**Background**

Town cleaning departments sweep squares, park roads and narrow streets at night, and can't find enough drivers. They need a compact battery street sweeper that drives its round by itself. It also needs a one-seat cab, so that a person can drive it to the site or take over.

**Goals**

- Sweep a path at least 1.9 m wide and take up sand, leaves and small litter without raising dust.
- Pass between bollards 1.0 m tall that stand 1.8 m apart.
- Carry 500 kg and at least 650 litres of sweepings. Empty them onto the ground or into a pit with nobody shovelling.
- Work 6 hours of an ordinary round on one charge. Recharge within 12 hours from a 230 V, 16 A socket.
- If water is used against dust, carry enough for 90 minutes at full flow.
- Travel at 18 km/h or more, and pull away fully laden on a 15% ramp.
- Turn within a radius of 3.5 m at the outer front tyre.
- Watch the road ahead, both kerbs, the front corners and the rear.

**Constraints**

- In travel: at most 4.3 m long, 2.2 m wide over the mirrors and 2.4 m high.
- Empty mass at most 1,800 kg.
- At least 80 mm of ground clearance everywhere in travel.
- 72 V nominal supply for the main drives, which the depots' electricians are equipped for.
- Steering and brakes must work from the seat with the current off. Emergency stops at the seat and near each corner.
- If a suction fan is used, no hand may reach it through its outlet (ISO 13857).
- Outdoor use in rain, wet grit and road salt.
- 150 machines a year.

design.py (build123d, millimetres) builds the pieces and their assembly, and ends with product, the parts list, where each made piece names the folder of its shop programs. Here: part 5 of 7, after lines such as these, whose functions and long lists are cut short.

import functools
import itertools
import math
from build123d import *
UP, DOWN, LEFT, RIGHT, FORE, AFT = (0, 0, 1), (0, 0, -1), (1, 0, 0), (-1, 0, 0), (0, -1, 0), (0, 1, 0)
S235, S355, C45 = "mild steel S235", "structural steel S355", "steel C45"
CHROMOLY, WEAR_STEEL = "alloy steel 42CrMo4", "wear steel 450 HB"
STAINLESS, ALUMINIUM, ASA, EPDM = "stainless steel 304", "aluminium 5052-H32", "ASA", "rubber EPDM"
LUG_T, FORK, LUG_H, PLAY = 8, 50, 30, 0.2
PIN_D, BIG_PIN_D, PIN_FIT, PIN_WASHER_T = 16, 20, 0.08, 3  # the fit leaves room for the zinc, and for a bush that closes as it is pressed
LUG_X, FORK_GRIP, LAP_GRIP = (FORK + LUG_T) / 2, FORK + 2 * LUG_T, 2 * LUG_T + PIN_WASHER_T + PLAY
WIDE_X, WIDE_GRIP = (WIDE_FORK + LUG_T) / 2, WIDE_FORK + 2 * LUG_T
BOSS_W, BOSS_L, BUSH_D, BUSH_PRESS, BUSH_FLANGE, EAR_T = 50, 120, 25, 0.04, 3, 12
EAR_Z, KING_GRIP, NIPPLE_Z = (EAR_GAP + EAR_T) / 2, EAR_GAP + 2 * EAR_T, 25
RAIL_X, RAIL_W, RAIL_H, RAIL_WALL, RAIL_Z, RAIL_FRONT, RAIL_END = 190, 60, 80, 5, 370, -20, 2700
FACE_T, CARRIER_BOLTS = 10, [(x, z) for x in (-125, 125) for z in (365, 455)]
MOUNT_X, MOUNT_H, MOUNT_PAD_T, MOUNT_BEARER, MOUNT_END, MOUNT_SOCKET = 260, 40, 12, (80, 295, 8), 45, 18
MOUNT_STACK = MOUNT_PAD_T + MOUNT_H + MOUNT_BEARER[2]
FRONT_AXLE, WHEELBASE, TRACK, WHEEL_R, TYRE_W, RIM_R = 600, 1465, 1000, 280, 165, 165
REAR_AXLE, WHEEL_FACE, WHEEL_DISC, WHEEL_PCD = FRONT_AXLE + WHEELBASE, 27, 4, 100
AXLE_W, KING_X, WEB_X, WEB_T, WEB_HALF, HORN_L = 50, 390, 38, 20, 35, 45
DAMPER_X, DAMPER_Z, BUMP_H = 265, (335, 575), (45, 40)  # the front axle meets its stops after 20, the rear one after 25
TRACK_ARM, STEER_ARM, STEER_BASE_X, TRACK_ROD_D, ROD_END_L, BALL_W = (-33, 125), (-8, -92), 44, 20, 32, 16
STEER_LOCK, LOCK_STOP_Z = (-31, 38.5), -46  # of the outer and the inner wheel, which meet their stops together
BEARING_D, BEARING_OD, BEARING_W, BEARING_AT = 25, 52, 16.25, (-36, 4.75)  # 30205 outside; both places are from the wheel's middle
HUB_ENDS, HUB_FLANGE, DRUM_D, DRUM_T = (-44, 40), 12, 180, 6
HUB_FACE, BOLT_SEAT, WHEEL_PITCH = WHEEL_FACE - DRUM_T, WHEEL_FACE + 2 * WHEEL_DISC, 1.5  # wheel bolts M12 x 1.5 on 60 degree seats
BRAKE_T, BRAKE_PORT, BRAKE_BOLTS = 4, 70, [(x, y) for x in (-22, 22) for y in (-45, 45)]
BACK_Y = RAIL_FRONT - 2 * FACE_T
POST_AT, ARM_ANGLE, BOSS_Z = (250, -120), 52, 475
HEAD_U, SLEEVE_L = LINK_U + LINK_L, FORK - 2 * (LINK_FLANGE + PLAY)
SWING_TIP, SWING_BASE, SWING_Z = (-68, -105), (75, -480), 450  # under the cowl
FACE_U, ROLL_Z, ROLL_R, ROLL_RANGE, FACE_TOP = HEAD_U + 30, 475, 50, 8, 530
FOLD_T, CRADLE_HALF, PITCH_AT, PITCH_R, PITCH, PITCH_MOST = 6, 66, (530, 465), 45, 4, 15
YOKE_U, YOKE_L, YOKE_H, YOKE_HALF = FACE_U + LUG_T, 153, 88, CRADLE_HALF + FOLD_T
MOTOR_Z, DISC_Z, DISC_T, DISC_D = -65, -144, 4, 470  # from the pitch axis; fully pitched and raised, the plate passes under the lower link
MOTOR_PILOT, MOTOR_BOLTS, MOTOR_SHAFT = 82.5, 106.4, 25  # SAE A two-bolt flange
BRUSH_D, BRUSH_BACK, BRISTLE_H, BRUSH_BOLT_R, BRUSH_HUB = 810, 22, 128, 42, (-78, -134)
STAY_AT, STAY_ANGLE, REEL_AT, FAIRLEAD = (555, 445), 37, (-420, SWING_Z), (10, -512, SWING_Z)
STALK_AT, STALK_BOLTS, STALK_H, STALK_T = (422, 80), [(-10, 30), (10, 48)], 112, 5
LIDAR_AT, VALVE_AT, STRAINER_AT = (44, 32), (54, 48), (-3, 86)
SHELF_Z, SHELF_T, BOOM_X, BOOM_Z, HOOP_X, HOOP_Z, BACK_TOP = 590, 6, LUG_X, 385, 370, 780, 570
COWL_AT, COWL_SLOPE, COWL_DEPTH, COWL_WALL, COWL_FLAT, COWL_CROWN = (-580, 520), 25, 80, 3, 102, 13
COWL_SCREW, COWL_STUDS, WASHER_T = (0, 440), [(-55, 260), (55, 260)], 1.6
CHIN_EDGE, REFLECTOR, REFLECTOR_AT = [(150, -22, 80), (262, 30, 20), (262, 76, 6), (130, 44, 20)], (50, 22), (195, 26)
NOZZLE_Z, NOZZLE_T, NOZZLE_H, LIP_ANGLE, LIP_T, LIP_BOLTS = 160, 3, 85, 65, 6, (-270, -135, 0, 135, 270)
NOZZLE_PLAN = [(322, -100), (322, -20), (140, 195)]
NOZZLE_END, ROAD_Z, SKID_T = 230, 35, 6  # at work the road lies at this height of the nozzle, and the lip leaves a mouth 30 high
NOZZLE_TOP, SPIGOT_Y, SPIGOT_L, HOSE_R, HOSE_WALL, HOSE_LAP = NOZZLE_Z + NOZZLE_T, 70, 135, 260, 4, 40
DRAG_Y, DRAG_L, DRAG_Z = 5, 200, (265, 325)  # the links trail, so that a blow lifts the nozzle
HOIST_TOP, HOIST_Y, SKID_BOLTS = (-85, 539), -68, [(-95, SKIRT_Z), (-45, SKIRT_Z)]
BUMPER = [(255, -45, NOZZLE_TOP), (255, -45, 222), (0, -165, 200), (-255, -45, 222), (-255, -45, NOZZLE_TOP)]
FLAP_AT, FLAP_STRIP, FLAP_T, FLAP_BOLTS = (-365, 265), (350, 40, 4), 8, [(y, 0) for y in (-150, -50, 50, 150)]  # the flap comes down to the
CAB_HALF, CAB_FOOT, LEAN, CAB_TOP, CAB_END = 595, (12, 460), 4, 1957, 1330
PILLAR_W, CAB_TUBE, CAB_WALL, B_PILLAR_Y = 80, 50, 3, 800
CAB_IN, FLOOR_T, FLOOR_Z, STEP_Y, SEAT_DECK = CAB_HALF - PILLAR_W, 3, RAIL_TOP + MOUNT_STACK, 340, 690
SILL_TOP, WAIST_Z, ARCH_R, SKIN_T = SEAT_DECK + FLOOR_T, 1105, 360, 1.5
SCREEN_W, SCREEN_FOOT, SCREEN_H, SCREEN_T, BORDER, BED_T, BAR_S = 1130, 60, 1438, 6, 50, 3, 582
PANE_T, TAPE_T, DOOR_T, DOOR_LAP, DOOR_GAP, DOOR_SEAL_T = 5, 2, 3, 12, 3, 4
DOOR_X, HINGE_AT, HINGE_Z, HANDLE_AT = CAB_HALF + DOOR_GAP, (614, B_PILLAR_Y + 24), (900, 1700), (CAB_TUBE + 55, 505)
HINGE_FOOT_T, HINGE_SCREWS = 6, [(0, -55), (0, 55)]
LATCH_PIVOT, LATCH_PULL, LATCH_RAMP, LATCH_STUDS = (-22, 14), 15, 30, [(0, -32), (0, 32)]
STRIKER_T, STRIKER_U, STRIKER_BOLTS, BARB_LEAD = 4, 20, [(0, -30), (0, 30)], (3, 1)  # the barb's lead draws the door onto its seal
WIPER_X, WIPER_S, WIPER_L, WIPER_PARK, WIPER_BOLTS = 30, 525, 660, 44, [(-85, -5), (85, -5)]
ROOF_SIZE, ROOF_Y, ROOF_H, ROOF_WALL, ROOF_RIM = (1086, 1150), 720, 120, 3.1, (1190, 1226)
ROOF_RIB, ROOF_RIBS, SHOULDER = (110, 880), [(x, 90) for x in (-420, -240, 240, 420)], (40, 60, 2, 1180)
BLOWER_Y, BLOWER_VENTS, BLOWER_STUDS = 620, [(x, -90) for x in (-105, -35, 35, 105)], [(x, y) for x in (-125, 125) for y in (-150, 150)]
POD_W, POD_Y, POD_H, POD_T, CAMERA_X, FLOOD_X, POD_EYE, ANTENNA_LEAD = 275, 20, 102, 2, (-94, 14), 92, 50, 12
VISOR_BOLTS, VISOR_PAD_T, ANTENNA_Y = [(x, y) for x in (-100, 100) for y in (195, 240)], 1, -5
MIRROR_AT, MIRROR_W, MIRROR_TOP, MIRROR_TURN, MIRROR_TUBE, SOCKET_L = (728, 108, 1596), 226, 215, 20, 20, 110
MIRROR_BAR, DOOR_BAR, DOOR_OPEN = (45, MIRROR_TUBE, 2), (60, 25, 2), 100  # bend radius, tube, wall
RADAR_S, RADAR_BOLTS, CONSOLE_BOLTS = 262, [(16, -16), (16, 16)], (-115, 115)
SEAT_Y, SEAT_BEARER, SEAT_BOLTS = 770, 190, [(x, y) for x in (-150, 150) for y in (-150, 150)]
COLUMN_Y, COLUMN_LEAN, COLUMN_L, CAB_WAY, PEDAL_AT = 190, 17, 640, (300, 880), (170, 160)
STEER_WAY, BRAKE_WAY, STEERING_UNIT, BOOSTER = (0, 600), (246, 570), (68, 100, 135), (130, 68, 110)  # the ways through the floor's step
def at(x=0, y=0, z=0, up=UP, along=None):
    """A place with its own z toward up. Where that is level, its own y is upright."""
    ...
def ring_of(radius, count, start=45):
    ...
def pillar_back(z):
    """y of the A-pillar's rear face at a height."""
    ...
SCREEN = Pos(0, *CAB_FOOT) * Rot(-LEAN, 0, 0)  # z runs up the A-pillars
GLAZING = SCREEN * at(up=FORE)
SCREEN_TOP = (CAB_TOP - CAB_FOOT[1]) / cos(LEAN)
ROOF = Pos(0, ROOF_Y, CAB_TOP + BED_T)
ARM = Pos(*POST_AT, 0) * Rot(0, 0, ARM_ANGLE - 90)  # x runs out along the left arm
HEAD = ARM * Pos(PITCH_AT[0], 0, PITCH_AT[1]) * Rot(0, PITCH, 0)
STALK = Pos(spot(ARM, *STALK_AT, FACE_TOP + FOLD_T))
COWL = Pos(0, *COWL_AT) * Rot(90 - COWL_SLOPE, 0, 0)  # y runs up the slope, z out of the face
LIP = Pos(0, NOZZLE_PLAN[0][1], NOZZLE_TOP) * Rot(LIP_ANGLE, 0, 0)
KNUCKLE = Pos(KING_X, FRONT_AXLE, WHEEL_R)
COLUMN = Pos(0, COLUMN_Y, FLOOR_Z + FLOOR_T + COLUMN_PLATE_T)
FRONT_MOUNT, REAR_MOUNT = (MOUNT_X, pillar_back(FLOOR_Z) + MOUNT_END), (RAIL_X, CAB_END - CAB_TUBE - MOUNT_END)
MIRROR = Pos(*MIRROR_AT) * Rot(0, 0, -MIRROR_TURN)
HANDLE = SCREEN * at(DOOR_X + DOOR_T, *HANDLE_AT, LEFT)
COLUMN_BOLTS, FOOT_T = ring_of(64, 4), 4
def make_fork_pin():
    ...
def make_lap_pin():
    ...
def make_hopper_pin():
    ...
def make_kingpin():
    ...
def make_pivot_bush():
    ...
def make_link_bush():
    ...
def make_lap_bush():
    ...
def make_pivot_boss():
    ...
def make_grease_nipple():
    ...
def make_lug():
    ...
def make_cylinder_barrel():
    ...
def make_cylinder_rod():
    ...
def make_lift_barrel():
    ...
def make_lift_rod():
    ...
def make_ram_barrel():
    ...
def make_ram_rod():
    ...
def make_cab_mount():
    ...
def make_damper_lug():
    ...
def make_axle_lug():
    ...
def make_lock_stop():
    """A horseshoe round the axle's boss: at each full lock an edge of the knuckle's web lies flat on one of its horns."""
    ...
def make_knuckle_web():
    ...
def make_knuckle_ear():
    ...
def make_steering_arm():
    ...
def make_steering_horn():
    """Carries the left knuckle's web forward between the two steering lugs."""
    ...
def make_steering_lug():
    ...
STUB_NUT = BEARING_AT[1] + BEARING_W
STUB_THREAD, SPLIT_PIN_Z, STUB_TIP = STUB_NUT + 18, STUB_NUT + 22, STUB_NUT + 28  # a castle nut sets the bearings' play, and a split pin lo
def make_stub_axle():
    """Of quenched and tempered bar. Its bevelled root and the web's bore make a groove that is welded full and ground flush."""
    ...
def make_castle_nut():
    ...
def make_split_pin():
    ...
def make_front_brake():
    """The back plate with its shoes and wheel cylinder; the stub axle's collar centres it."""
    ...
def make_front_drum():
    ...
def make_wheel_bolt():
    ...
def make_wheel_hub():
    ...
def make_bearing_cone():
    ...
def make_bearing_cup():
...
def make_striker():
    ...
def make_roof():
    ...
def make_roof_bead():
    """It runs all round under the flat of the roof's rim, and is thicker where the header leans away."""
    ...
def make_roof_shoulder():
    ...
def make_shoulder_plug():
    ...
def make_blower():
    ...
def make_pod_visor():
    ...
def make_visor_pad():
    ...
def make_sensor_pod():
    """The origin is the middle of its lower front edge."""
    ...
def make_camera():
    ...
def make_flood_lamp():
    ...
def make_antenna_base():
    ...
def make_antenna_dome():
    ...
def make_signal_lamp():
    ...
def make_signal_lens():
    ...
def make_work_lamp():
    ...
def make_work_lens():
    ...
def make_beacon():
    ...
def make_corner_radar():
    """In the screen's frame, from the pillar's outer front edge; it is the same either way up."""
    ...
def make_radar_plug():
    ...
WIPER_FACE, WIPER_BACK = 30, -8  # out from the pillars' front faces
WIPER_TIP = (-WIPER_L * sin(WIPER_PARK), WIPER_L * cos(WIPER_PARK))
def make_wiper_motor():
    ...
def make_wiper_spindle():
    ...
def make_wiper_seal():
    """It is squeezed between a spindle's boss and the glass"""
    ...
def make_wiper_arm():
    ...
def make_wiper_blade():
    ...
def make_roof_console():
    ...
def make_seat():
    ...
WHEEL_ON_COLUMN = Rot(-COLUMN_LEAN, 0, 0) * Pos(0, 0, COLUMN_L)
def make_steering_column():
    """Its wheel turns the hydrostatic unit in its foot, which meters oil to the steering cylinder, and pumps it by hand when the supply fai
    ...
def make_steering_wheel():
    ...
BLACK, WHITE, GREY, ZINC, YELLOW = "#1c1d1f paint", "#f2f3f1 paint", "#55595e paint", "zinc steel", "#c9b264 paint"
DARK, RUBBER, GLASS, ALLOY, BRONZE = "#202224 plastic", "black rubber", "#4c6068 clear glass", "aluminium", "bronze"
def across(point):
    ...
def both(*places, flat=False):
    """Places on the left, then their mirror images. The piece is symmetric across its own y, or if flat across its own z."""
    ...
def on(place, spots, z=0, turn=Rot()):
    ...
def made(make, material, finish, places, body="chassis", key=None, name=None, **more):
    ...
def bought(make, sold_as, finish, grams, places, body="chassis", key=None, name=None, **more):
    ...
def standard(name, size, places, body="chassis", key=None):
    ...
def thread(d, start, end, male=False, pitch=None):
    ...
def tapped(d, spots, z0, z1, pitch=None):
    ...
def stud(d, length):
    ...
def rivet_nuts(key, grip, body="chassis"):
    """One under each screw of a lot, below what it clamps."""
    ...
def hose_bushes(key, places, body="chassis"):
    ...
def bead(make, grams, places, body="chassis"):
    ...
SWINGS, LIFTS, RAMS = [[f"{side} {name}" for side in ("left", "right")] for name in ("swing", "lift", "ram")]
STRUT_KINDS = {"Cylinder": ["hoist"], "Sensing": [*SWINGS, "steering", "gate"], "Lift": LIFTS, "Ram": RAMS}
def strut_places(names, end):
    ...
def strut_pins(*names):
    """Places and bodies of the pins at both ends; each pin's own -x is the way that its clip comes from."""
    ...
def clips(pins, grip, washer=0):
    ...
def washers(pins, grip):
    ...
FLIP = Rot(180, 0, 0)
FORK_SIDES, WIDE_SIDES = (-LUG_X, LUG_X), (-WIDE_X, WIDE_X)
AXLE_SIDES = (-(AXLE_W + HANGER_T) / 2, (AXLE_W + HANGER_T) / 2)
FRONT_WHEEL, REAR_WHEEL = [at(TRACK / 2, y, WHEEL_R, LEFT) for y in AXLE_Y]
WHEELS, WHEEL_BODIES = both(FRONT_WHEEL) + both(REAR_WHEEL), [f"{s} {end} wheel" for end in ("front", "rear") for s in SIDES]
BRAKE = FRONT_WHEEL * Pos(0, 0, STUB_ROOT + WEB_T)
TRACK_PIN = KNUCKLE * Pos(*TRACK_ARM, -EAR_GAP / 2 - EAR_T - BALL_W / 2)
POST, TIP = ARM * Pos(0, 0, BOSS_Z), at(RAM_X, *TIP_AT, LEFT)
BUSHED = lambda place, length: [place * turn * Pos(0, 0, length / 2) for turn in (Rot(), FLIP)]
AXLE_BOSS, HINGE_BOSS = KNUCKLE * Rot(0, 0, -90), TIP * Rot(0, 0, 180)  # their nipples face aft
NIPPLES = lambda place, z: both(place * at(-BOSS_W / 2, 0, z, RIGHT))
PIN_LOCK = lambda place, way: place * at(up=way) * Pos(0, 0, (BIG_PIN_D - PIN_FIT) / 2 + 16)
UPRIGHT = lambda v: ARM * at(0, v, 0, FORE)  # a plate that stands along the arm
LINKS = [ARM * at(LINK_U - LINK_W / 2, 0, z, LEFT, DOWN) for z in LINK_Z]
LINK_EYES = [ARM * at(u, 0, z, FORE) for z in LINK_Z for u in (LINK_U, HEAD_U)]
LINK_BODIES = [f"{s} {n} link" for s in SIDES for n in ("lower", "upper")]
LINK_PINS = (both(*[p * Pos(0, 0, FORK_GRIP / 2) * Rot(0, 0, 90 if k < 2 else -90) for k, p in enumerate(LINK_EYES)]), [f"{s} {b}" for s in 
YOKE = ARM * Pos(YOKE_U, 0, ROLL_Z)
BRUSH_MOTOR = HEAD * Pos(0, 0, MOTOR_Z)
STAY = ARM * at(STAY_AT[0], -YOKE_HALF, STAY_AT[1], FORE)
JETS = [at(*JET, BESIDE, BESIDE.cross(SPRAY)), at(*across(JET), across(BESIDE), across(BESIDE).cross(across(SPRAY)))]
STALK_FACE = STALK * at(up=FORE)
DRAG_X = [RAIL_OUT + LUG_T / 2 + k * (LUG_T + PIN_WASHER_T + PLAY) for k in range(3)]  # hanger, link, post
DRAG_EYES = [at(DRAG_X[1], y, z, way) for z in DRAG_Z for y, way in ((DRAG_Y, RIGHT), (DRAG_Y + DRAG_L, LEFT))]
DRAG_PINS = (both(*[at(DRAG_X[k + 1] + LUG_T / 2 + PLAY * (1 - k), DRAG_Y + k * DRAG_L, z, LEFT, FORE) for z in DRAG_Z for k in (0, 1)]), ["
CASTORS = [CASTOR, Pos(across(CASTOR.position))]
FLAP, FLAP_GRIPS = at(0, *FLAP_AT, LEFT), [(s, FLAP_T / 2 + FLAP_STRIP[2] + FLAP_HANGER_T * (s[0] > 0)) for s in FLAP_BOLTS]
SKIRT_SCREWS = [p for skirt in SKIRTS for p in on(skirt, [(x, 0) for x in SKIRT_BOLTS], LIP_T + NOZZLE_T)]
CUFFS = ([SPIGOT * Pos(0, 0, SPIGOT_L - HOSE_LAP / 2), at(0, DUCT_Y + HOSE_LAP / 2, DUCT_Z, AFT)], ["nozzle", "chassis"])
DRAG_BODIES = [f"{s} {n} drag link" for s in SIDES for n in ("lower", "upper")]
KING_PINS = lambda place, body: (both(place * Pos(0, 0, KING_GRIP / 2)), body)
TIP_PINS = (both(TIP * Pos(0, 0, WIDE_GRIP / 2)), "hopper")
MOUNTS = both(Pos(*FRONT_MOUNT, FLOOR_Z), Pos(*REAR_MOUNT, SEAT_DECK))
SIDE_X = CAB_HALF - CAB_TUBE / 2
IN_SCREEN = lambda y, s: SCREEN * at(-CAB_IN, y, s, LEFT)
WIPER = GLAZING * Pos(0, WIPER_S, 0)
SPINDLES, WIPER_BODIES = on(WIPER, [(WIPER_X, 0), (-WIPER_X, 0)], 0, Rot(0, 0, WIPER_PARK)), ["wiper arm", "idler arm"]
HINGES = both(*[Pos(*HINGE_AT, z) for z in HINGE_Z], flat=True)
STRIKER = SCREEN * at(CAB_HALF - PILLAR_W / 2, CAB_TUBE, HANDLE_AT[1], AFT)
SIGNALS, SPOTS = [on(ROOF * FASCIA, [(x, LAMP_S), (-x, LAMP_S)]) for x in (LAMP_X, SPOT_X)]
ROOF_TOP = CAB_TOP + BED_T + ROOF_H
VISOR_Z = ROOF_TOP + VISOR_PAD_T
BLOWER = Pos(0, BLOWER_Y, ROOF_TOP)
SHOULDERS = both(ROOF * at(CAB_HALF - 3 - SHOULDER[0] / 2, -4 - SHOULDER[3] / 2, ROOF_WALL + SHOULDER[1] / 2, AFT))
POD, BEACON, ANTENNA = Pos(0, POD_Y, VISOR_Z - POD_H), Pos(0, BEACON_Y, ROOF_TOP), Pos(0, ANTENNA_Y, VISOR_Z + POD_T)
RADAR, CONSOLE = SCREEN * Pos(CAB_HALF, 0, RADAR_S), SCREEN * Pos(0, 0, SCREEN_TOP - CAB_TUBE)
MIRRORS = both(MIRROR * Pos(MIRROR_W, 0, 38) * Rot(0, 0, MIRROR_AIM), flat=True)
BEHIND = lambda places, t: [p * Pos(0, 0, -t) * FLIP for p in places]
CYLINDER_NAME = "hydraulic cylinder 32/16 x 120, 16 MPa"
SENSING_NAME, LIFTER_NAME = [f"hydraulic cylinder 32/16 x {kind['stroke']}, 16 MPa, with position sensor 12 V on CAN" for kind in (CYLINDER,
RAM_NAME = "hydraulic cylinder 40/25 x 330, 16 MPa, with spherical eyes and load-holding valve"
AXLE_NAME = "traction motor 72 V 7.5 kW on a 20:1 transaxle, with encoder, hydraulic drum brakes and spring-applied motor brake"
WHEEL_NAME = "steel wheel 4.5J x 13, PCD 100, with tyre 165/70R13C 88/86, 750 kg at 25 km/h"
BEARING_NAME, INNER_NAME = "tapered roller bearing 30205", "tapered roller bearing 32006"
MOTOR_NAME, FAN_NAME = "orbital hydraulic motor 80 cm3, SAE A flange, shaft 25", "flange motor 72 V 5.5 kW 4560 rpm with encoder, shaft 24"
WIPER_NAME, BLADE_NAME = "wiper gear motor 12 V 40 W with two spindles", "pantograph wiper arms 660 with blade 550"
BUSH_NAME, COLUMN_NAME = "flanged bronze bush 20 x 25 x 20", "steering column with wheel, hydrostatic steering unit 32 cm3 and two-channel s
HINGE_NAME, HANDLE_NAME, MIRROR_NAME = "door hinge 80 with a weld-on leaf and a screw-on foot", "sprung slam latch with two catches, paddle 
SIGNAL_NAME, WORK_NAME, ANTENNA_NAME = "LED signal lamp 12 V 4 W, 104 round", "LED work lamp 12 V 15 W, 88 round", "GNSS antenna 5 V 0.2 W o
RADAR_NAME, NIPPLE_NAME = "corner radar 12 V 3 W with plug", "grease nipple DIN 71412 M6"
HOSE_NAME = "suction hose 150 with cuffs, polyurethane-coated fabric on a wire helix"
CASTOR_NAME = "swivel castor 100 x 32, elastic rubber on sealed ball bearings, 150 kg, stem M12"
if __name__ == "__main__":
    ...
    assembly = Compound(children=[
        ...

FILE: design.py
        *made(make_axle_lug, S235, BLACK, [Pos(STEER_BASE_X, FRONT_AXLE + STEER_ARM[1], WHEEL_R + z) for z in FORK_SIDES]),  # Axle lug
        *made(make_damper_lug, S235, BLACK, both(*[at(DAMPER_X, FRONT_AXLE + side, WHEEL_R, FORE) for side in AXLE_SIDES], flat=True)),  # Damper lug
        *made(make_pivot_boss, S235, BLACK, both(AXLE_BOSS), key="Axle boss"),  # Pivot boss
        *made(make_lock_stop, S355, BLACK, both(KNUCKLE * Pos(0, 0, LOCK_STOP_Z), flat=True)),  # Lock stop
        *bought(make_pivot_bush, BUSH_NAME, BRONZE, 45, both(*BUSHED(KNUCKLE, BOSS_L)), key="Axle bush", material="phosphor bronze"),  # Pivot bush
        *bought(make_grease_nipple, NIPPLE_NAME, ZINC, 3, NIPPLES(AXLE_BOSS, NIPPLE_Z), key="Axle nipple", threads=stud(6, 5.5)),  # Grease nipple
        *made(make_knuckle_web, S355, BLACK, both(KNUCKLE * at(WEB_X + WEB_T / 2, 0, 0, LEFT)), "*knuckle"),  # Knuckle web
        *made(make_knuckle_ear, S355, BLACK, both(KNUCKLE * Pos(0, 0, EAR_Z)), "*knuckle"),  # Knuckle ear
        *made(make_steering_arm, S355, BLACK, both(KNUCKLE * Pos(0, 0, -EAR_Z), flat=True), "*knuckle"),  # Steering arm
        *made(make_steering_lug, S355, BLACK, [KNUCKLE * Pos(0, 0, z) for z in FORK_SIDES], "left knuckle"),  # Steering lug
        *made(make_steering_horn, S355, BLACK, [KNUCKLE * at(WEB_X + WEB_T / 2, -WEB_HALF - HORN_L / 2, 0, LEFT)], "left knuckle"),  # Steering horn
        *made(make_stub_axle, CHROMOLY, BLACK, both(FRONT_WHEEL), "*knuckle", threads=[thread(20, STUB_THREAD, STUB_NUT + 1, True)]),  # Stub axle
        *made(make_kingpin, C45, ZINC, *KING_PINS(KNUCKLE, "*knuckle"), key="Wheel kingpin"),  # Kingpin
        *standard("Kingpin screw", "ISO4026 M6x16", both(PIN_LOCK(KNUCKLE * Pos(0, 0, EAR_Z), RIGHT)), "*knuckle"),  # Kingpin screw
        *standard("Pin washer", "ISO7089 M16", *washers(KING_PINS(KNUCKLE, "*knuckle"), KING_GRIP), key="Wheel kingpin washer"),  # Pin washer
        *standard("Clip", "DIN6799 12", *clips(KING_PINS(KNUCKLE, "*knuckle"), KING_GRIP, PIN_WASHER_T), key="Wheel kingpin clip"),  # Clip
        *bought(make_front_brake, "hydraulic drum brake 180 x 35, self-adjusting, on its back plate", GREY, 1900, both(BRAKE), "*knuckle"),  # Front brake
        *standard("Brake screw", "ISO4762 M8x20", both(*on(BRAKE, BRAKE_BOLTS, BRAKE_T)), "*knuckle"),  # Brake screw
        *made(make_wheel_hub, C45, ZINC, both(FRONT_WHEEL), "*front wheel"),  # Wheel hub
        *bought(make_front_drum, "brake drum 180, PCD 100", GREY, 3400, both(FRONT_WHEEL), "*front wheel", material="cast iron"),  # Front drum
        *bought(make_inner_cone, INNER_NAME, "steel", 115, both(FRONT_WHEEL * Pos(0, 0, BEARING_AT[0])), "*knuckle"),  # Inner cone
        *bought(make_inner_cup, INNER_NAME, "steel", 55, both(FRONT_WHEEL * Pos(0, 0, BEARING_AT[0])), "*front wheel"),  # Inner cup
        *bought(make_bearing_cone, BEARING_NAME, "steel", 100, both(FRONT_WHEEL * Pos(0, 0, STUB_NUT) * FLIP), "*knuckle", key="Outer cone"),  # Bearing cone
        *bought(make_bearing_cup, BEARING_NAME, "steel", 55, both(FRONT_WHEEL * Pos(0, 0, STUB_NUT) * FLIP), "*front wheel", key="Outer cup"),  # Bearing cup
        *bought(make_hub_seal, "shaft seal 40 x 55 x 7", RUBBER, 15, both(FRONT_WHEEL * Pos(0, 0, HUB_ENDS[0] + 0.5)), "*front wheel", material="rubber NBR"),  # Hub seal
        *standard("Hub washer", "ISO7089 M20", both(FRONT_WHEEL * Pos(0, 0, STUB_NUT)), "*knuckle"),  # Hub washer
        *bought(make_castle_nut, "castle nut DIN 935 M20 x 1.5", ZINC, 70, both(FRONT_WHEEL * Pos(0, 0, STUB_NUT + 3)), "*knuckle", material=C45, threads=[thread(20, 0, 16)]),  # Castle nut
        *bought(make_split_pin, "split pin ISO 1234 4 x 36", ZINC, 4, both(FRONT_WHEEL * at(0, 0, SPLIT_PIN_Z, AFT)), "*knuckle", material=S235, set=True),  # Split pin
        *bought(make_hub_cap, "rubber-covered end cap 52", RUBBER, 30, both(FRONT_WHEEL * Pos(0, 0, HUB_ENDS[1])), "*front wheel", material="rubber NBR"),  # Hub cap
        *made(make_track_rod, S355, ZINC, [at(0, TRACK_PIN.position.Y, TRACK_PIN.position.Z, LEFT)], "track rod"),  # Track rod
        *bought(make_rod_end, "rod end M12 with sealed ball", ZINC, 110, both(TRACK_PIN), "track rod", threads=[thread(12, (-ROD_END_L - 22, 0, 0), (-20, 0, 0), True)]),  # Rod end
        *standard("Jam nut", "ISO4035 M12", both(TRACK_PIN * at(-ROD_END_L, 0, 0, LEFT)), "track rod", key="Rod end nut"),  # Jam nut
        *standard("Track bolt", "ISO4017 M12x45", both(TRACK_PIN * Pos(0, 0, -BALL_W / 2 - 0.1) * FLIP), "*knuckle"),  # Track bolt
        *standard("Lock nut", "ISO7040 M12", both(TRACK_PIN * Pos(0, 0, BALL_W / 2 + EAR_T)), "*knuckle", key="Track nut"),  # Lock nut
        *bought(make_transaxle, AXLE_NAME, GREY, 42000, [Pos(0, REAR_AXLE, WHEEL_R)]),  # Transaxle
        *bought(make_traction_motor, AXLE_NAME, ALLOY, 30000, [at(-30, REAR_AXLE + TRACTION_AT[0], WHEEL_R + TRACTION_AT[1], LEFT)]),  # Traction motor
        *bought(make_brake_drum, AXLE_NAME, GREY, 8000, both(REAR_WHEEL), "*rear wheel", threads=tapped(12, ring_of(WHEEL_PCD / 2, 4), WHEEL_FACE, WHEEL_FACE - 26, WHEEL_PITCH)),  # Brake drum
        *bought(make_rim, WHEEL_NAME, "#b9bcbe paint", 6500, WHEELS, WHEEL_BODIES, material=S235),  # Rim
        *bought(make_tyre, WHEEL_NAME, RUBBER, 6500, WHEELS, WHEEL_BODIES, material="rubber NR"),  # Tyre
        *bought(make_wheel_bolt, "wheel bolt M12 x 1.5 x 21 with 60 degree cone, 10.9", ZINC, 65, [p for w in WHEELS for p in on(w, ring_of(WHEEL_PCD / 2, 4), BOLT_SEAT)],
                [b for b in WHEEL_BODIES for _ in range(4)], material="bolt steel 23MnB4", threads=[thread(12, -9, -30, True, WHEEL_PITCH)]),  # Wheel bolt

        *bought(make_cylinder_barrel, CYLINDER_NAME, BLACK, 1700, *strut_places(STRUT_KINDS["Cylinder"], 0)),  # Cylinder barrel
        *bought(make_cylinder_rod, CYLINDER_NAME, "chrome", 600, *strut_places(STRUT_KINDS["Cylinder"], 1)),  # Cylinder rod
        *bought(make_cylinder_barrel, SENSING_NAME, BLACK, 1900, *strut_places(STRUT_KINDS["Sensing"], 0), name="Sensing barrel"),  # Sensing barrel
        *bought(make_cylinder_rod, SENSING_NAME, "chrome", 600, *strut_places(STRUT_KINDS["Sensing"], 1), name="Sensing rod"),  # Sensing rod
        *bought(make_lift_barrel, LIFTER_NAME, BLACK, 2000, *strut_places(LIFTS, 0)),  # Lift barrel
        *bought(make_lift_rod, LIFTER_NAME, "chrome", 620, *strut_places(LIFTS, 1)),  # Lift rod
        *bought(make_ram_barrel, RAM_NAME, BLACK, 3600, *strut_places(RAMS, 0)),  # Ram barrel
        *bought(make_ram_rod, RAM_NAME, "chrome", 2000, *strut_places(RAMS, 1)),  # Ram rod
        *made(make_fork_pin, C45, ZINC, *strut_pins(*SWINGS), key="Swing pin"),  # Fork pin
        *made(make_fork_pin, C45, ZINC, *strut_pins(*LIFTS), key="Lift pin"),  # Fork pin
        *made(make_fork_pin, C45, ZINC, *strut_pins("hoist"), key="Hoist pin"),  # Fork pin
        *made(make_fork_pin, C45, ZINC, *strut_pins("steering"), key="Steering pin"),  # Fork pin
        *made(make_fork_pin, C45, ZINC, *strut_pins("gate"), key="Gate pin"),  # Fork pin
        *made(make_fork_pin, C45, ZINC, *LINK_PINS, key="Link pin"),  # Fork pin
        *standard("Clip", "DIN6799 12", *clips(strut_pins(*SWINGS), FORK_GRIP), key="Swing clip"),  # Clip
        *standard("Clip", "DIN6799 12", *clips(strut_pins(*LIFTS), FORK_GRIP), key="Lift clip"),  # Clip
        *standard("Clip", "DIN6799 12", *clips(strut_pins("hoist"), FORK_GRIP), key="Hoist clip"),  # Clip
        *standard("Clip", "DIN6799 12", *clips(strut_pins("steering"), FORK_GRIP), key="Steering clip"),  # Clip
        *standard("Clip", "DIN6799 12", *clips(strut_pins("gate"), FORK_GRIP), key="Gate clip"),  # Clip
        *standard("Clip", "DIN6799 12", *clips(LINK_PINS, FORK_GRIP), key="Link clip"),  # Clip
        *made(make_hopper_pin, C45, ZINC, *strut_pins(*RAMS), key="Ram pin"),  # Hopper pin
        *made(make_hopper_pin, C45, ZINC, *TIP_PINS, key="Tip pin"),  # Hopper pin
        *standard("Hinge shim", "ISO7089 M20", BUSHED(TIP, FORK), "hopper"),  # Hinge shim
        *standard("Pin washer", "ISO7089 M16", *washers(strut_pins(*RAMS), WIDE_GRIP), key="Ram washer"),  # Pin washer
        *standard("Pin washer", "ISO7089 M16", *washers(TIP_PINS, WIDE_GRIP), key="Tip washer"),  # Pin washer
        *standard("Clip", "DIN6799 12", *clips(strut_pins(*RAMS), WIDE_GRIP, PIN_WASHER_T), key="Ram clip"),  # Clip
        *standard("Clip", "DIN6799 12", *clips(TIP_PINS, WIDE_GRIP, PIN_WASHER_T), key="Tip clip"),  # Clip

        *made(make_back_plate, S235, BLACK, [at(0, BACK_Y + FACE_T / 2, 0, FORE)]),  # Back plate
        *made(make_carrier_ear, S235, BLACK, both(*[Pos(*POST_AT, BOSS_Z + z) for z in (-EAR_Z, EAR_Z)], flat=True)),  # Carrier ear
        *made(make_boom_plate, S235, BLACK, both(at(BOOM_X, 0, 0, LEFT), flat=True)),  # Boom plate
        *made(make_swing_anchor, S235, BLACK, [Pos(0, SWING_BASE[1], SWING_Z + z) for z in FORK_SIDES]),  # Swing anchor
        *made(make_hose_hoop, S355, BLACK, [Pos(0, BACK_Y + FACE_T / 2, BACK_TOP)]),  # Hose hoop
        *made(make_valve_shelf, S235, BLACK, [Pos(0, 0, SHELF_Z)]),  # Valve shelf
        *standard("Carrier bolt", "ISO4017 M12x35", on(at(0, BACK_Y, 0, FORE), CARRIER_BOLTS)),  # Carrier bolt
        *standard("Lock nut", "ISO7040 M12", on(at(0, RAIL_FRONT, 0, AFT), CARRIER_BOLTS), key="Carrier nut"),  # Lock nut
        *bought(make_stay_reel, "twin spring rope reel with fairlead, 260 of travel to its rope stops", BLACK, 520, [Pos(0, *REEL_AT)]),  # Stay reel
        *standard("Reel bolt", "ISO4017 M8x80", [at(FORK_GRIP / 2, *REEL_AT, LEFT)]),  # Reel bolt
        *standard("Reel nut", "ISO7040 M8", [at(-FORK_GRIP / 2, *REEL_AT, RIGHT)]),  # Reel nut
        *made(make_cowl, ASA, "#f2f3f1 plastic", [COWL]),  # Cowl
        *made(make_cowl_chin, ASA, DARK, [COWL * Pos(0, 0, -COWL_DEPTH - PLAY - COWL_WALL / 2)]),  # Cowl chin
        *bought(make_reflector, "self-adhesive white reflector 50 x 22", "#c9cbc4 plastic", 5, both(COWL * Pos(*REFLECTOR_AT, -COWL_DEPTH - PLAY) * Rot(0, 0, 10)), material="acrylic"),  # Reflector
        *bought(make_cowl_stud, "bonding stud M6 on a 32 base", "stainless steel", 12, on(COWL, COWL_STUDS, -COWL_WALL, FLIP), threads=[thread(6, 16, 3, True)]),  # Cowl stud
        *standard("Cover washer", "ISO7089 M6", on(SHELF_FACE, [COWL_SCREW]), key="Cowl washer"),  # Cover washer
        *standard("Cover washer", "ISO7089 M6", on(COWL, [COWL_SCREW]), key="Cowl screw washer"),  # Cover washer
        *standard("Cowl screw", "ISO7380 M6x12", on(COWL, [COWL_SCREW], WASHER_T)),  # Cowl screw
        *standard("Cowl nut", "ISO7040 M6", on(SHELF_FACE, COWL_STUDS, -SHELF_T, FLIP)),  # Cowl nut

        *made(make_pivot_boss, S235, BLACK, both(POST), "*mast", key="Mast boss"),  # Pivot boss
        *made(make_mast_cheek, S235, BLACK, both(*[UPRIGHT(v) for v in FORK_SIDES], flat=True), "*mast"),  # Mast cheek
        *made(make_swing_lever, S235, BLACK, both(*[ARM * Pos(0, 0, SWING_Z + z) for z in FORK_SIDES], flat=True), "*mast"),  # Swing lever
        *bought(make_pivot_bush, BUSH_NAME, BRONZE, 45, both(*BUSHED(POST, BOSS_L)), "*mast", key="Mast bush", material="phosphor bronze"),  # Pivot bush
        *bought(make_grease_nipple, NIPPLE_NAME, ZINC, 3, NIPPLES(POST, NIPPLE_Z), "*mast", key="Mast nipple", threads=stud(6, 5.5)),  # Grease nipple
        *made(make_kingpin, C45, ZINC, *KING_PINS(POST, "chassis"), key="Mast kingpin"),  # Kingpin
        *standard("Kingpin screw", "ISO4026 M6x16", both(*[PIN_LOCK(Pos(*POST_AT, BOSS_Z + z), FORE) for z in (-EAR_Z, EAR_Z)]), key="Mast screw"),  # Kingpin screw
        *standard("Pin washer", "ISO7089 M16", *washers(KING_PINS(POST, "chassis"), KING_GRIP), key="Mast washer"),  # Pin washer
        *standard("Clip", "DIN6799 12", *clips(KING_PINS(POST, "chassis"), KING_GRIP, PIN_WASHER_T), key="Mast clip"),  # Clip
        *made(make_arm_link, S235, BLACK, both(*LINKS), LINK_BODIES),  # Arm link
        *made(make_link_sleeve, S235, BLACK, both(*LINK_EYES), [b for b in LINK_BODIES for _ in range(2)]),  # Link sleeve
        *bought(make_link_bush, "flanged plain bush 16 x 20 x 20", DARK, 4, both(*[p for e in LINK_EYES for p in BUSHED(e, SLEEVE_L)]), [b for b in LINK_BODIES for _ in range(4)], material="acetal (POM)"),  # Link bush
        *made(make_head_cheek, S235, BLACK, both(*[UPRIGHT(v) for v in FORK_SIDES], flat=True), "*head"),  # Head cheek
        *made(make_head_plate, S235, BLACK, both(ARM * at(FACE_U + LUG_T / 2, 0, ROLL_Z, LEFT), flat=True), "*head"),  # Head plate
        *made(make_stalk_pad, S235, BLACK, both(ARM * Pos(0, 0, FACE_TOP + FOLD_T / 2), flat=True), "*head"),  # Stalk pad
        *made(make_left_stalk, S355, YELLOW, [STALK], "left head"),  # Left stalk
        *made(make_right_stalk, S355, YELLOW, [Pos(across(STALK.position))], "right head"),  # Right stalk
        *standard("Stalk screw", "ISO4762 M6x12", both(*on(STALK, STALK_BOLTS, STALK_T)), "*head"),  # Stalk screw
        *bought(make_kerb_lidar, "kerb lidar 12 V 5 W", "#eeeeea plastic", 350, both(STALK * Pos(*LIDAR_AT, STALK_H)), "*head", threads=stud(8, 16)),  # Kerb lidar
        *standard("Lidar nut", "ISO7040 M8", both(STALK * Pos(*LIDAR_AT, STALK_H - STALK_T) * FLIP), "*head"),  # Lidar nut
        *bought(make_water_valve, "water solenoid valve 12 V 6 W", "#3a3230 plastic", 220, both(*on(STALK_FACE, [VALVE_AT])), "*head", threads=[thread(6, 0, 14)]),  # Water valve
        *bought(make_water_strainer, "in-line water strainer", "brass", 300, both(STALK_FACE * Pos(*STRAINER_AT) * Rot(0, 0, 6)), "*head", threads=[thread(6, 0, 14)]),  # Water strainer
        *standard("Fitting screw", "ISO4762 M6x16", both(*on(STALK_FACE, [VALVE_AT, STRAINER_AT], -STALK_T, FLIP)), "*head"),  # Fitting screw
        *made(make_yoke_plate, S235, BLACK, both(YOKE), "*yoke"),  # Yoke plate
        *made(make_yoke_cheek, S235, BLACK, both(*[UPRIGHT(s * (YOKE_HALF - FOLD_T / 2)) for s in (-1, 1)], flat=True), "*yoke"),  # Yoke cheek
        *made(make_jet_guard, S355, BLACK, both(UPRIGHT(YOKE_HALF + FOLD_T / 2), flat=True), "*yoke"),  # Jet guard
        *bought(make_water_jet, "flat-fan spray jet M10", ZINC, 70, JETS, "*yoke", threads=stud(10, 12)),  # Water jet
        *standard("Lamp nut", "ISO4035 M10", BEHIND(JETS, FOLD_T), "*yoke", key="Jet nut"),  # Lamp nut
        *standard("Roll pivot", "ISO4017 M12x25", both(YOKE * at(-LUG_T, 0, 0, RIGHT)), "*yoke"),  # Roll pivot
        *standard("Jam nut", "ISO4035 M12", both(YOKE * at(FOLD_T, 0, 0, LEFT)), "*yoke", key="Roll nut"),  # Jam nut
        *standard("Clamp washer", "ISO7089 M10", both(*[YOKE * at(-LUG_T, v, 0, RIGHT) for v in (-ROLL_R, ROLL_R)]), "*yoke", key="Roll washer"),  # Clamp washer
        *standard("Roll clamp", "ISO4017 M10x30", both(*[YOKE * at(-LUG_T - 2, v, 0, RIGHT) for v in (-ROLL_R, ROLL_R)]), "*yoke"),  # Roll clamp
        *standard("Tilt nut", "ISO7040 M10", both(*[YOKE * at(FOLD_T, v, 0, LEFT) for v in (-ROLL_R, ROLL_R)]), "*yoke", key="Roll clamp nut"),  # Tilt nut
        *bought(make_stay_spring, "drawbar spring 32 x 120, 4 N/mm over 70, with lug and rope clamp", YELLOW, 350, both(STAY), "*yoke"),  # Stay spring
        *standard("Stay bolt", "ISO4762 M6x10", both(STAY * Pos(0, 0, 4)), "*yoke"),  # Stay bolt
        *made(make_motor_cradle, S235, BLACK, both(HEAD), "*cradle"),  # Motor cradle
        *standard("Pitch pivot", "ISO4017 M12x20", both(*[HEAD * at(0, s * YOKE_HALF, 0, (0, s, 0)) for s in (-1, 1)]), "*cradle"),  # Pitch pivot
        *standard("Jam nut", "ISO4035 M12", both(*[HEAD * at(0, s * (CRADLE_HALF - FOLD_T), 0, (0, -s, 0)) for s in (-1, 1)]), "*cradle", key="Pitch nut"),  # Jam nut
        *standard("Clamp washer", "ISO7089 M10", both(*[HEAD * at(-PITCH_R, s * YOKE_HALF, 0, (0, s, 0)) for s in (-1, 1)]), "*cradle", key="Pitch washer"),  # Clamp washer
        *standard("Pitch clamp", "ISO4017 M10x25", both(*[HEAD * at(-PITCH_R, s * (YOKE_HALF + 2), 0, (0, s, 0)) for s in (-1, 1)]), "*cradle"),  # Pitch clamp
        *standard("Tilt nut", "ISO7040 M10", both(*[HEAD * at(-PITCH_R, s * (CRADLE_HALF - FOLD_T), 0, (0, -s, 0)) for s in (-1, 1)]), "*cradle", key="Pitch clamp nut"),  # Tilt nut
        *bought(make_brush_motor, MOTOR_NAME, "#3a3d3e paint", 5400, both(BRUSH_MOTOR), "*cradle"),  # Brush motor
        *standard("Motor screw", "ISO4762 M12x35", both(*on(BRUSH_MOTOR, [(-MOTOR_BOLTS / 2, 0), (MOTOR_BOLTS / 2, 0)], 14)), "*cradle"),  # Motor screw
        *standard("Lock nut", "ISO7040 M12", both(*on(BRUSH_MOTOR, [(-MOTOR_BOLTS / 2, 0), (MOTOR_BOLTS / 2, 0)], -FOLD_T, FLIP)), "*cradle", key="Motor nut"),  # Lock nut
        *bought(make_brush_shaft, MOTOR_NAME, "steel", 600, both(BRUSH_MOTOR), "*brush", threads=[thread(8, BRUSH_HUB[1] + 1 - MOTOR_Z, BRUSH_HUB[1] + 23 - MOTOR_Z)]),  # Brush shaft
        *bought(make_shaft_key, "parallel key DIN 6885 8 x 7 x 32", "steel", 14, both(HEAD * Pos(MOTOR_SHAFT / 2, 0, BRUSH_HUB[1] + 1)), "*brush", key="Brush key", material=C45),  # Shaft key
        *made(make_brush_hub, C45, ZINC, both(HEAD), "*brush"),  # Brush hub
        *made(make_end_washer, STAINLESS, "stainless steel", both(HEAD * Pos(0, 0, BRUSH_HUB[1] - END_WASHER_T / 2)), "*brush", key="Brush washer"),  # End washer
        *standard("Shaft bolt", "ISO4017 M8x20", both(HEAD * Pos(0, 0, BRUSH_HUB[1] - END_WASHER_T) * FLIP), "*brush", key="Brush shaft bolt"),  # Shaft bolt
        *made(make_brush_plate, S235, BLACK, both(HEAD * Pos(0, 0, DISC_Z - DISC_T / 2)), "*brush"),  # Brush plate
        *bought(make_disc_brush, "disc brush 460/800 with polypropylene bristles", "#191b1a plastic", 5500, both(HEAD * Pos(0, 0, DISC_Z - DISC_T)), "*brush", material="PP"),  # Disc brush
        *standard("Brush bolt", "ISO4017 M8x40", both(*on(HEAD, ring_of(BRUSH_BOLT_R, 4), DISC_Z - DISC_T - BRUSH_BACK, FLIP)), "*brush"),  # Brush bolt

        *made(make_nozzle_top, S235, BLACK, [Pos(0, 0, NOZZLE_TOP)], "nozzle"),  # Nozzle top
        *made(make_nozzle_wall, S235, BLACK, [Pos(0, 0, NOZZLE_Z)], "nozzle"),  # Nozzle wall
        *made(make_nozzle_spigot, STAINLESS, BLACK, [SPIGOT], "nozzle"),  # Nozzle spigot
        *made(make_nozzle_post, S235, BLACK, both(at(DRAG_X[2], DRAG_Y + DRAG_L, 0, LEFT), flat=True), "nozzle"),  # Nozzle post
        *made(make_lug, S235, BLACK, [at(x, HOIST_Y, NOZZLE_TOP + LUG_H, LEFT) for x in FORK_SIDES], "nozzle"),  # Lug
        *made(make_nozzle_lip, "rubber NR", "#a52a2a rubber", [LIP * Pos(0, 0, LIP_T / 2)], "nozzle"),  # Nozzle lip
        *made(make_lip_strip, STAINLESS, "stainless steel", [LIP * Pos(0, -30, LIP_T + NOZZLE_T / 2)], "nozzle"),  # Lip strip
        *standard("Lip screw", "ISO7380 M6x20", on(LIP, [(x, -30) for x in LIP_BOLTS], LIP_T + NOZZLE_T), "nozzle"),  # Lip screw
        *standard("Lip nut", "ISO7040 M6", on(LIP, [(x, -30) for x in LIP_BOLTS], -NOZZLE_T, FLIP), "nozzle"),  # Lip nut
        *made(make_nozzle_skid, WEAR_STEEL, BLACK, both(at(NOZZLE_PLAN[0][0] + SKID_T / 2, 0, 0, LEFT), flat=True), "nozzle"),  # Nozzle skid
        *standard("Skid screw", "ISO7380 M6x20", both(*on(at(up=LEFT), SKID_BOLTS, NOZZLE_PLAN[0][0] + SKID_T)), "nozzle"),  # Skid screw
        *standard("Lip nut", "ISO7040 M6", both(*on(at(up=LEFT), SKID_BOLTS, NOZZLE_PLAN[0][0] - NOZZLE_T, FLIP)), "nozzle", key="Skid nut"),  # Lip nut
        *made(make_nozzle_skirt, "rubber NR", "#a52a2a rubber", [p * Pos(0, 0, LIP_T / 2) for p in SKIRTS], "nozzle"),  # Nozzle skirt
        *made(make_skirt_strip, STAINLESS, "stainless steel", [p * Pos(0, 0, LIP_T + NOZZLE_T / 2) for p in SKIRTS], "nozzle"),  # Skirt strip
        *standard("Lip screw", "ISO7380 M6x20", SKIRT_SCREWS, "nozzle", key="Skirt screw"),  # Lip screw
        *standard("Lip nut", "ISO7040 M6", BEHIND(SKIRT_SCREWS, LIP_T + 2 * NOZZLE_T), "nozzle", key="Skirt nut"),  # Lip nut
        *bought(make_castor_head, CASTOR_NAME, ZINC, 200, CASTORS, "nozzle", threads=[thread(12, 22, 2, True)]),  # Castor head
        *bought(make_castor_fork, CASTOR_NAME, ZINC, 350, CASTORS, "*castor"),  # Castor fork
        *bought(make_castor_wheel, CASTOR_NAME, RUBBER, 400, [p * at(0, *CASTOR_AXLE, LEFT) for p in CASTORS], "*castor wheel"),  # Castor wheel
        *standard("Lock nut", "ISO7040 M12", [p * Pos(0, 0, NOZZLE_T) for p in CASTORS], "nozzle", key="Castor nut"),  # Lock nut
        *made(make_nozzle_bumper, S235, ZINC, [Pos()], "nozzle"),  # Nozzle bumper
        *standard("Bumper bolt", "ISO4017 M8x16", both(Pos(*BUMPER[0][:2], NOZZLE_Z) * FLIP), "nozzle"),  # Bumper bolt
        *made(make_flap_hanger, S235, BLACK, [Pos()], "nozzle"),  # Flap hanger
        *made(make_right_flap_hanger, S235, BLACK, [Pos()], "nozzle"),  # Right flap hanger
        *made(make_centre_flap, "rubber NR", "#3b3a38 rubber", [FLAP], "nozzle"),  # Centre flap
        *made(make_flap_strip, S235, ZINC, [FLAP * Pos(0, 0, s * (FLAP_T + FLAP_STRIP[2]) / 2) for s in (1, -1)], "nozzle"),  # Flap strip
        *standard("Flap bolt", "ISO4017 M8x35", [FLAP * Pos(*s, z) for s, z in FLAP_GRIPS], "nozzle"),  # Flap bolt
        *standard("Flap nut", "ISO7040 M8", [FLAP * Pos(*s, -z) * FLIP for s, z in FLAP_GRIPS], "nozzle"),  # Flap nut
        *made(make_nozzle_link, S235, BLACK, both(*[at(DRAG_X[1], DRAG_Y, z, LEFT) for z in DRAG_Z]), DRAG_BODIES),  # Nozzle link
        *bought(make_lap_bush, "flanged plain bush 16 x 20 x 8", DARK, 2, both(*[p * Pos(0, 0, LUG_T / 2) for p in DRAG_EYES]), [b for b in DRAG_BODIES for _ in range(2)], material="acetal (POM)"),  # Lap bush
        *made(make_lap_pin, C45, ZINC, *DRAG_PINS, key="Drag pin"),  # Lap pin
        *standard("Clip", "DIN6799 12", *clips(DRAG_PINS, LAP_GRIP), key="Drag clip"),  # Clip
        *bought(make_suction_hose, HOSE_NAME, RUBBER, 750, [Pos()], material="TPU", flexible=True),  # Suction hose
        *bought(make_hose_cuff, HOSE_NAME, RUBBER, 90, *CUFFS, material="TPU", flexible=True),  # Hose cuff
        *bought(make_hose_clamp, "worm-drive hose clamp 140-160", "stainless steel", 60, *CUFFS, material=STAINLESS, flexible=True),  # Hose clamp

        *bought(make_cab_mount, "rubber mount 70 x 40, M10 stud and socket", RUBBER, 400, [m * Pos(0, 0, MOUNT_PAD_T - MOUNT_STACK) for m in MOUNTS], material="rubber NR",
                threads=[*stud(10, 12), thread(10, MOUNT_H, MOUNT_H - MOUNT_SOCKET)]),  # Cab mount
        *made(make_mount_bearer, S235, GREY, both(at(*FRONT_MOUNT, FLOOR_Z, along=AFT), at(*REAR_MOUNT, SEAT_DECK, along=FORE))),  # Mount bearer
        *standard("Mount bolt", "ISO4017 M10x25", [m * Pos(0, 0, FLOOR_T) for m in MOUNTS]),  # Mount bolt
        *made(make_front_pillar, S235, WHITE, [SCREEN * Pos(s * (CAB_HALF - PILLAR_W / 2), CAB_TUBE / 2, 0) for s in (1, -1)]),  # Front pillar
        *made(make_door_pillar, S235, WHITE, [Pos(SIDE_X, B_PILLAR_Y + PILLAR_W / 2, SILL_TOP), at(-SIDE_X, B_PILLAR_Y + PILLAR_W / 2, CAB_TOP - CAB_TUBE, DOWN, RIGHT)]),  # Door pillar
        *made(make_rear_pillar, S235, WHITE, both(Pos(CAB_HALF - PILLAR_W / 2, CAB_END - CAB_TUBE / 2, SILL_TOP - CAB_TUBE))),  # Rear pillar
        *made(make_front_sill, S235, WHITE, [IN_SCREEN(CAB_TUBE / 2, 50)]),  # Front sill
        *made(make_header, S235, WHITE, [IN_SCREEN(CAB_TUBE / 2, SCREEN_TOP - CAB_TUBE / 2)]),  # Header
        *made(make_screen_bar, S235, WHITE, [IN_SCREEN(10, BAR_S)]),  # Screen bar
        *made(make_wiper_plate, S235, BLACK, [WIPER * Pos(0, 0, WIPER_BACK + FOLD_T / 2)]),  # Wiper plate
        *made(make_cab_tie, S235, WHITE, [at(-CAB_IN, CAB_END - CAB_TUBE / 2, z, LEFT) for z in (SILL_TOP - 19, WAIST_Z, CAB_TOP - CAB_TUBE / 2)]),  # Cab tie
        *made(make_side_sill, S235, WHITE, [at(s * SIDE_X, pillar_back(SILL_TOP - CAB_TUBE / 2), SILL_TOP - CAB_TUBE / 2, AFT) for s in (1, -1)]),  # Side sill
        *made(make_roof_rail, S235, WHITE, [at(s * SIDE_X, pillar_back(CAB_TOP - CAB_TUBE / 2), CAB_TOP - CAB_TUBE / 2, AFT) for s in (1, -1)]),  # Roof rail
        *made(make_seat_bearer, S235, GREY, [at(CAB_TUBE - CAB_HALF, SEAT_Y + s * SEAT_BEARER, SEAT_DECK - CAB_TUBE / 2, LEFT) for s in (-1, 1)]),  # Seat bearer
        *made(make_cab_floor, S235, GREY, [Pos()]),  # Cab floor
        *made(make_column_plate, S235, GREY, [COLUMN]),  # Column plate
        *hose_bushes("Floor bush", [at(x, STEP_Y - FLOOR_T, z, FORE) for x, z in (STEER_WAY, BRAKE_WAY)]),  # Hose bush
        *made(make_cab_skirt, S235, WHITE, both(at(CAB_HALF + SKIN_T / 2, 0, 0, LEFT), flat=True)),  # Cab skirt
        *made(make_cab_back, S235, WHITE, [at(0, CAB_END + SKIN_T / 2, 0, FORE)]),  # Cab back
        *bought(make_grommet, "grommet 52 for a 60 hole", RUBBER, 15, both(at(CAB_WAY[0], CAB_END + SKIN_T / 2, CAB_WAY[1], FORE)), material=EPDM),  # Grommet
        *made(make_mirror_bracket, S235, WHITE, both(at(0, MIRROR_AT[1], MIRROR_AT[2], FORE), flat=True)),  # Mirror bracket
        *made(make_mirror_socket, S235, BLACK, [Pos(*MIRROR_AT), Pos(across(MIRROR_AT))]),  # Mirror socket
        *standard("Socket screw", "ISO4026 M6x8", both(Pos(*MIRROR_AT) * at(0, -MIRROR_TUBE / 2 - 8, SOCKET_L - 25, FORE))),  # Socket screw
        *made(make_mirror_arm, S235, BLACK, both(MIRROR)),  # Mirror arm
        *bought(make_tube_plug, "ribbed plug for tube 20 x 2", "#202224 plastic", 2, both(MIRROR * Pos(*MIRROR_ARM[-1])), material="TPE"),  # Tube plug
        *bought(make_mirror, MIRROR_NAME, "#2e3032 plastic", 700, MIRRORS),  # Mirror
        *bought(make_mirror_glass, MIRROR_NAME, "chrome", 300, MIRRORS),  # Mirror glass
        *bead(make_screen_bead, 600, [GLAZING * Pos(0, SCREEN_FOOT, BED_T / 2)]),  # Screen bead
        *bought(make_windscreen, "laminated tinted glass 6 mm, cut to size", GLASS, 24400, [GLAZING * Pos(0, SCREEN_FOOT, BED_T + SCREEN_T / 2)], material="glass"),  # Windscreen
        *bead(make_quarter_bead, 220, both(at(CAB_HALF + TAPE_T / 2, 0, 0, LEFT), flat=True)),  # Quarter bead
        *bought(make_quarter_pane, "toughened quarter glass 5 mm", GLASS, 7300, both(at(CAB_HALF + TAPE_T + PANE_T / 2, 0, 0, LEFT), flat=True), material="glass"),  # Quarter pane
        *bead(make_rear_bead, 260, [at(0, CAB_END + TAPE_T / 2, 0, FORE)]),  # Rear bead
        *bought(make_rear_pane, "toughened rear glass 5 mm", GLASS, 11100, [at(0, CAB_END + TAPE_T + PANE_T / 2, 0, FORE)], material="glass"),  # Rear pane
        *made(make_door_skin, S235, WHITE, both(at(DOOR_X + DOOR_T / 2, 0, 0, LEFT), flat=True), "*door"),  # Door skin
        *made(make_door_frame, S235, WHITE, both(at(DOOR_X - DOOR_BAR[1] / 2, 0, 0, LEFT), flat=True), "*door"),  # Door frame
        *made(make_door_seal, "foam", RUBBER, both(at(DOOR_X - DOOR_SEAL_T / 2, 0, 0, LEFT), flat=True), "*door"),  # Door seal

        *bead(make_door_bead, 240, both(at(DOOR_X + DOOR_T + TAPE_T / 2, 0, 0, LEFT), flat=True), "*door"),  # Door bead
        *bought(make_door_pane, "toughened door glass 5 mm", GLASS, 8200, both(at(DOOR_X + DOOR_T + TAPE_T + PANE_T / 2, 0, 0, LEFT), flat=True), "*door", material="glass"),  # Door pane
        *bought(make_hinge_post, HINGE_NAME, BLACK, 200, HINGES, material=S235),  # Hinge post
        *bought(make_hinge_leaf, HINGE_NAME, BLACK, 150, HINGES, "*door", material=S235),  # Hinge leaf
        *standard("Hinge screw", "ISO4762 M6x20", both(*[p for z in HINGE_Z for p in on(at(CAB_HALF, HINGE_AT[1], z, LEFT), HINGE_SCREWS, HINGE_FOOT_T)])),  # Hinge screw
        *rivet_nuts("Hinge screw", HINGE_FOOT_T),  # Rivet nut
        *bought(make_handle_case, HANDLE_NAME, DARK, 160, both(HANDLE), "*door", threads=[thread(6, (*s, 0), (*s, -14), True) for s in LATCH_STUDS]),  # Handle case
        *standard("Handle nut", "ISO7040 M6", both(*on(HANDLE, LATCH_STUDS, -DOOR_T, FLIP)), "*door"),  # Handle nut
        *bought(make_door_handle, HANDLE_NAME, "chrome", 380, both(HANDLE), "*handle"),  # Door handle
        *made(make_striker, STAINLESS, "stainless steel", both(STRIKER)),  # Striker
        *standard("Striker screw", "ISO4762 M6x16", both(*on(STRIKER, STRIKER_BOLTS, STRIKER_T))),  # Striker screw
        *rivet_nuts("Striker screw", STRIKER_T),  # Rivet nut
        *made(make_roof, ASA, "#e9ebea plastic", [ROOF]),  # Roof
        *bead(make_roof_bead, 400, [Pos(0, 0, CAB_TOP)]),  # Roof bead
        *made(make_roof_shoulder, "aluminium 6063-T6", WHITE, SHOULDERS),  # Roof shoulder
        *bought(make_shoulder_plug, "ribbed plug for tube 60 x 40", "#f2f3f1 plastic", 12, [p * end for p in SHOULDERS for end in (FLIP, Pos(0, 0, SHOULDER[3]))], material="TPE"),  # Shoulder plug
        *bought(make_blower, "roof ventilator 12 V 200 W with filter, demister and seal", "#e9ebea plastic", 2800, [BLOWER], threads=[thread(6, (*s, 0), (*s, -16), True) for s in BLOWER_STUDS]),  # Blower
        *standard("Cover washer", "ISO7089 M6", on(BLOWER, BLOWER_STUDS, -ROOF_WALL, FLIP), key="Blower washer"),  # Cover washer
        *standard("Blower nut", "ISO7040 M6", on(BLOWER, BLOWER_STUDS, -ROOF_WALL - WASHER_T, FLIP)),  # Blower nut
        *bought(make_signal_lamp, SIGNAL_NAME, DARK, 120, SIGNALS, threads=stud(10, 18)),  # Signal lamp
        *bought(make_signal_lens, SIGNAL_NAME, "#cdb8b4 plastic", 60, SIGNALS),  # Signal lens
        *bought(make_work_lamp, WORK_NAME, "chrome", 250, SPOTS, threads=stud(10, 18)),  # Work lamp
        *bought(make_work_lens, WORK_NAME, "#8d9496 plastic", 60, SPOTS),  # Work lens
        *bought(make_beacon, "LED beacon 12 V 10 W with sounder, on a sealing pad", "#f08a10 plastic", 350, [BEACON], threads=stud(10, 18)),  # Beacon
        *standard("Lamp nut", "ISO4035 M10", BEHIND(SIGNALS + SPOTS + [BEACON], ROOF_WALL)),  # Lamp nut
        *made(make_pod_visor, ALUMINIUM, WHITE, [Pos(0, 0, VISOR_Z)]),  # Pod visor
        *made(make_visor_pad, EPDM, RUBBER, [Pos(0, 0, ROOF_TOP)]),  # Visor pad
        *made(make_sensor_pod, ALUMINIUM, WHITE, [POD]),  # Sensor pod
        *bought(make_camera, "camera 12 V 2 W", "#2b2d2e plastic", 180, on(POD, [(x, 0) for x in CAMERA_X]), threads=tapped(6, [(0, 30)], POD_T, 16)),  # Camera
        *bought(make_flood_lamp, "LED camera light 12 V 6 W", "#ffffff plastic", 200, on(POD, [(FLOOD_X, 0)]), threads=tapped(6, [(0, 30)], POD_T, 16)),  # Flood lamp
        *standard("Camera screw", "ISO7380 M6x12", on(POD, [(x, 30) for x in (*CAMERA_X, FLOOD_X)], 0, FLIP)),  # Camera screw
        *bought(make_antenna_base, ANTENNA_NAME, "#2c2e2e paint", 350, [ANTENNA], threads=stud(12, 22)),  # Antenna base
        *bought(make_antenna_dome, ANTENNA_NAME, "#f2f3f1 plastic", 120, [ANTENNA]),  # Antenna dome
        *standard("Antenna nut", "ISO4035 M12", BEHIND([ANTENNA], POD_T)),  # Antenna nut
        *standard("Visor screw", "ISO7380 M6x16", on(Pos(), VISOR_BOLTS, VISOR_Z + POD_T)),  # Visor screw
        *standard("Visor nut", "ISO7040 M6", on(Pos(), VISOR_BOLTS, ROOF_TOP - ROOF_WALL, FLIP)),  # Visor nut
        *bought(make_corner_radar, RADAR_NAME, DARK, 200, both(RADAR, flat=True)),  # Corner radar
        *bought(make_radar_plug, RADAR_NAME, "#e8e8e4 plastic", 20, both(RADAR, flat=True)),  # Radar plug
        *standard("Radar screw", "ISO7380 M6x16", both(*on(RADAR * at(up=LEFT), RADAR_BOLTS, 3))),  # Radar screw
        *rivet_nuts("Radar screw", 3),  # Rivet nut
        *bought(make_wiper_motor, WIPER_NAME, DARK, 1800, [WIPER]),  # Wiper motor
        *bought(make_wiper_spindle, WIPER_NAME, ZINC, 60, SPINDLES, WIPER_BODIES, threads=[thread(8, WIPER_FACE + 18, WIPER_FACE + 6, True)]),  # Wiper spindle
        *standard("Wiper screw", "ISO4762 M6x10", on(WIPER, WIPER_BOLTS, WIPER_BACK - FOOT_T, FLIP)),  # Wiper screw
        *bought(make_wiper_seal, "wiper spindle grommet 20 for a 24 hole", RUBBER, 3, [p * Pos(0, 0, BED_T + SCREEN_T) for p in SPINDLES], material=EPDM),  # Wiper seal
        *bought(make_wiper_arm, BLADE_NAME, BLACK, 250, SPINDLES, WIPER_BODIES),  # Wiper arm
        *bought(make_wiper_blade, BLADE_NAME, RUBBER, 200, [WIPER * Pos(*WIPER_TIP)], "wiper blade"),  # Wiper blade
        *standard("Wiper nut", "ISO7040 M8", [p * Pos(0, 0, WIPER_FACE + 6) for p in SPINDLES], WIPER_BODIES),  # Wiper nut
        *bought(make_roof_console, "roof console with lane camera and lamp switches 12 V 5 W", DARK, 900, [CONSOLE]),  # Roof console
        *standard("Console screw", "ISO7380 M6x16", on(CONSOLE, [(x, CAB_TUBE / 2) for x in CONSOLE_BOLTS], -FOOT_T, FLIP)),  # Console screw
        *rivet_nuts("Console screw", FOOT_T),  # Rivet nut
        *bought(make_seat, "driver's seat with suspension base", "#303234 plastic", 24000, [Pos(0, SEAT_Y, SILL_TOP)], threads=tapped(8, SEAT_BOLTS, 0, 22)),  # Seat
        *standard("Seat bolt", "ISO4017 M8x20", on(Pos(0, SEAT_Y, SEAT_DECK), SEAT_BOLTS, 0, FLIP)),  # Seat bolt
        *bought(make_steering_column, COLUMN_NAME, DARK, 6000, [COLUMN]),  # Steering column
        *bought(make_steering_wheel, COLUMN_NAME, DARK, 1500, [COLUMN * WHEEL_ON_COLUMN], "steering wheel"),  # Steering wheel
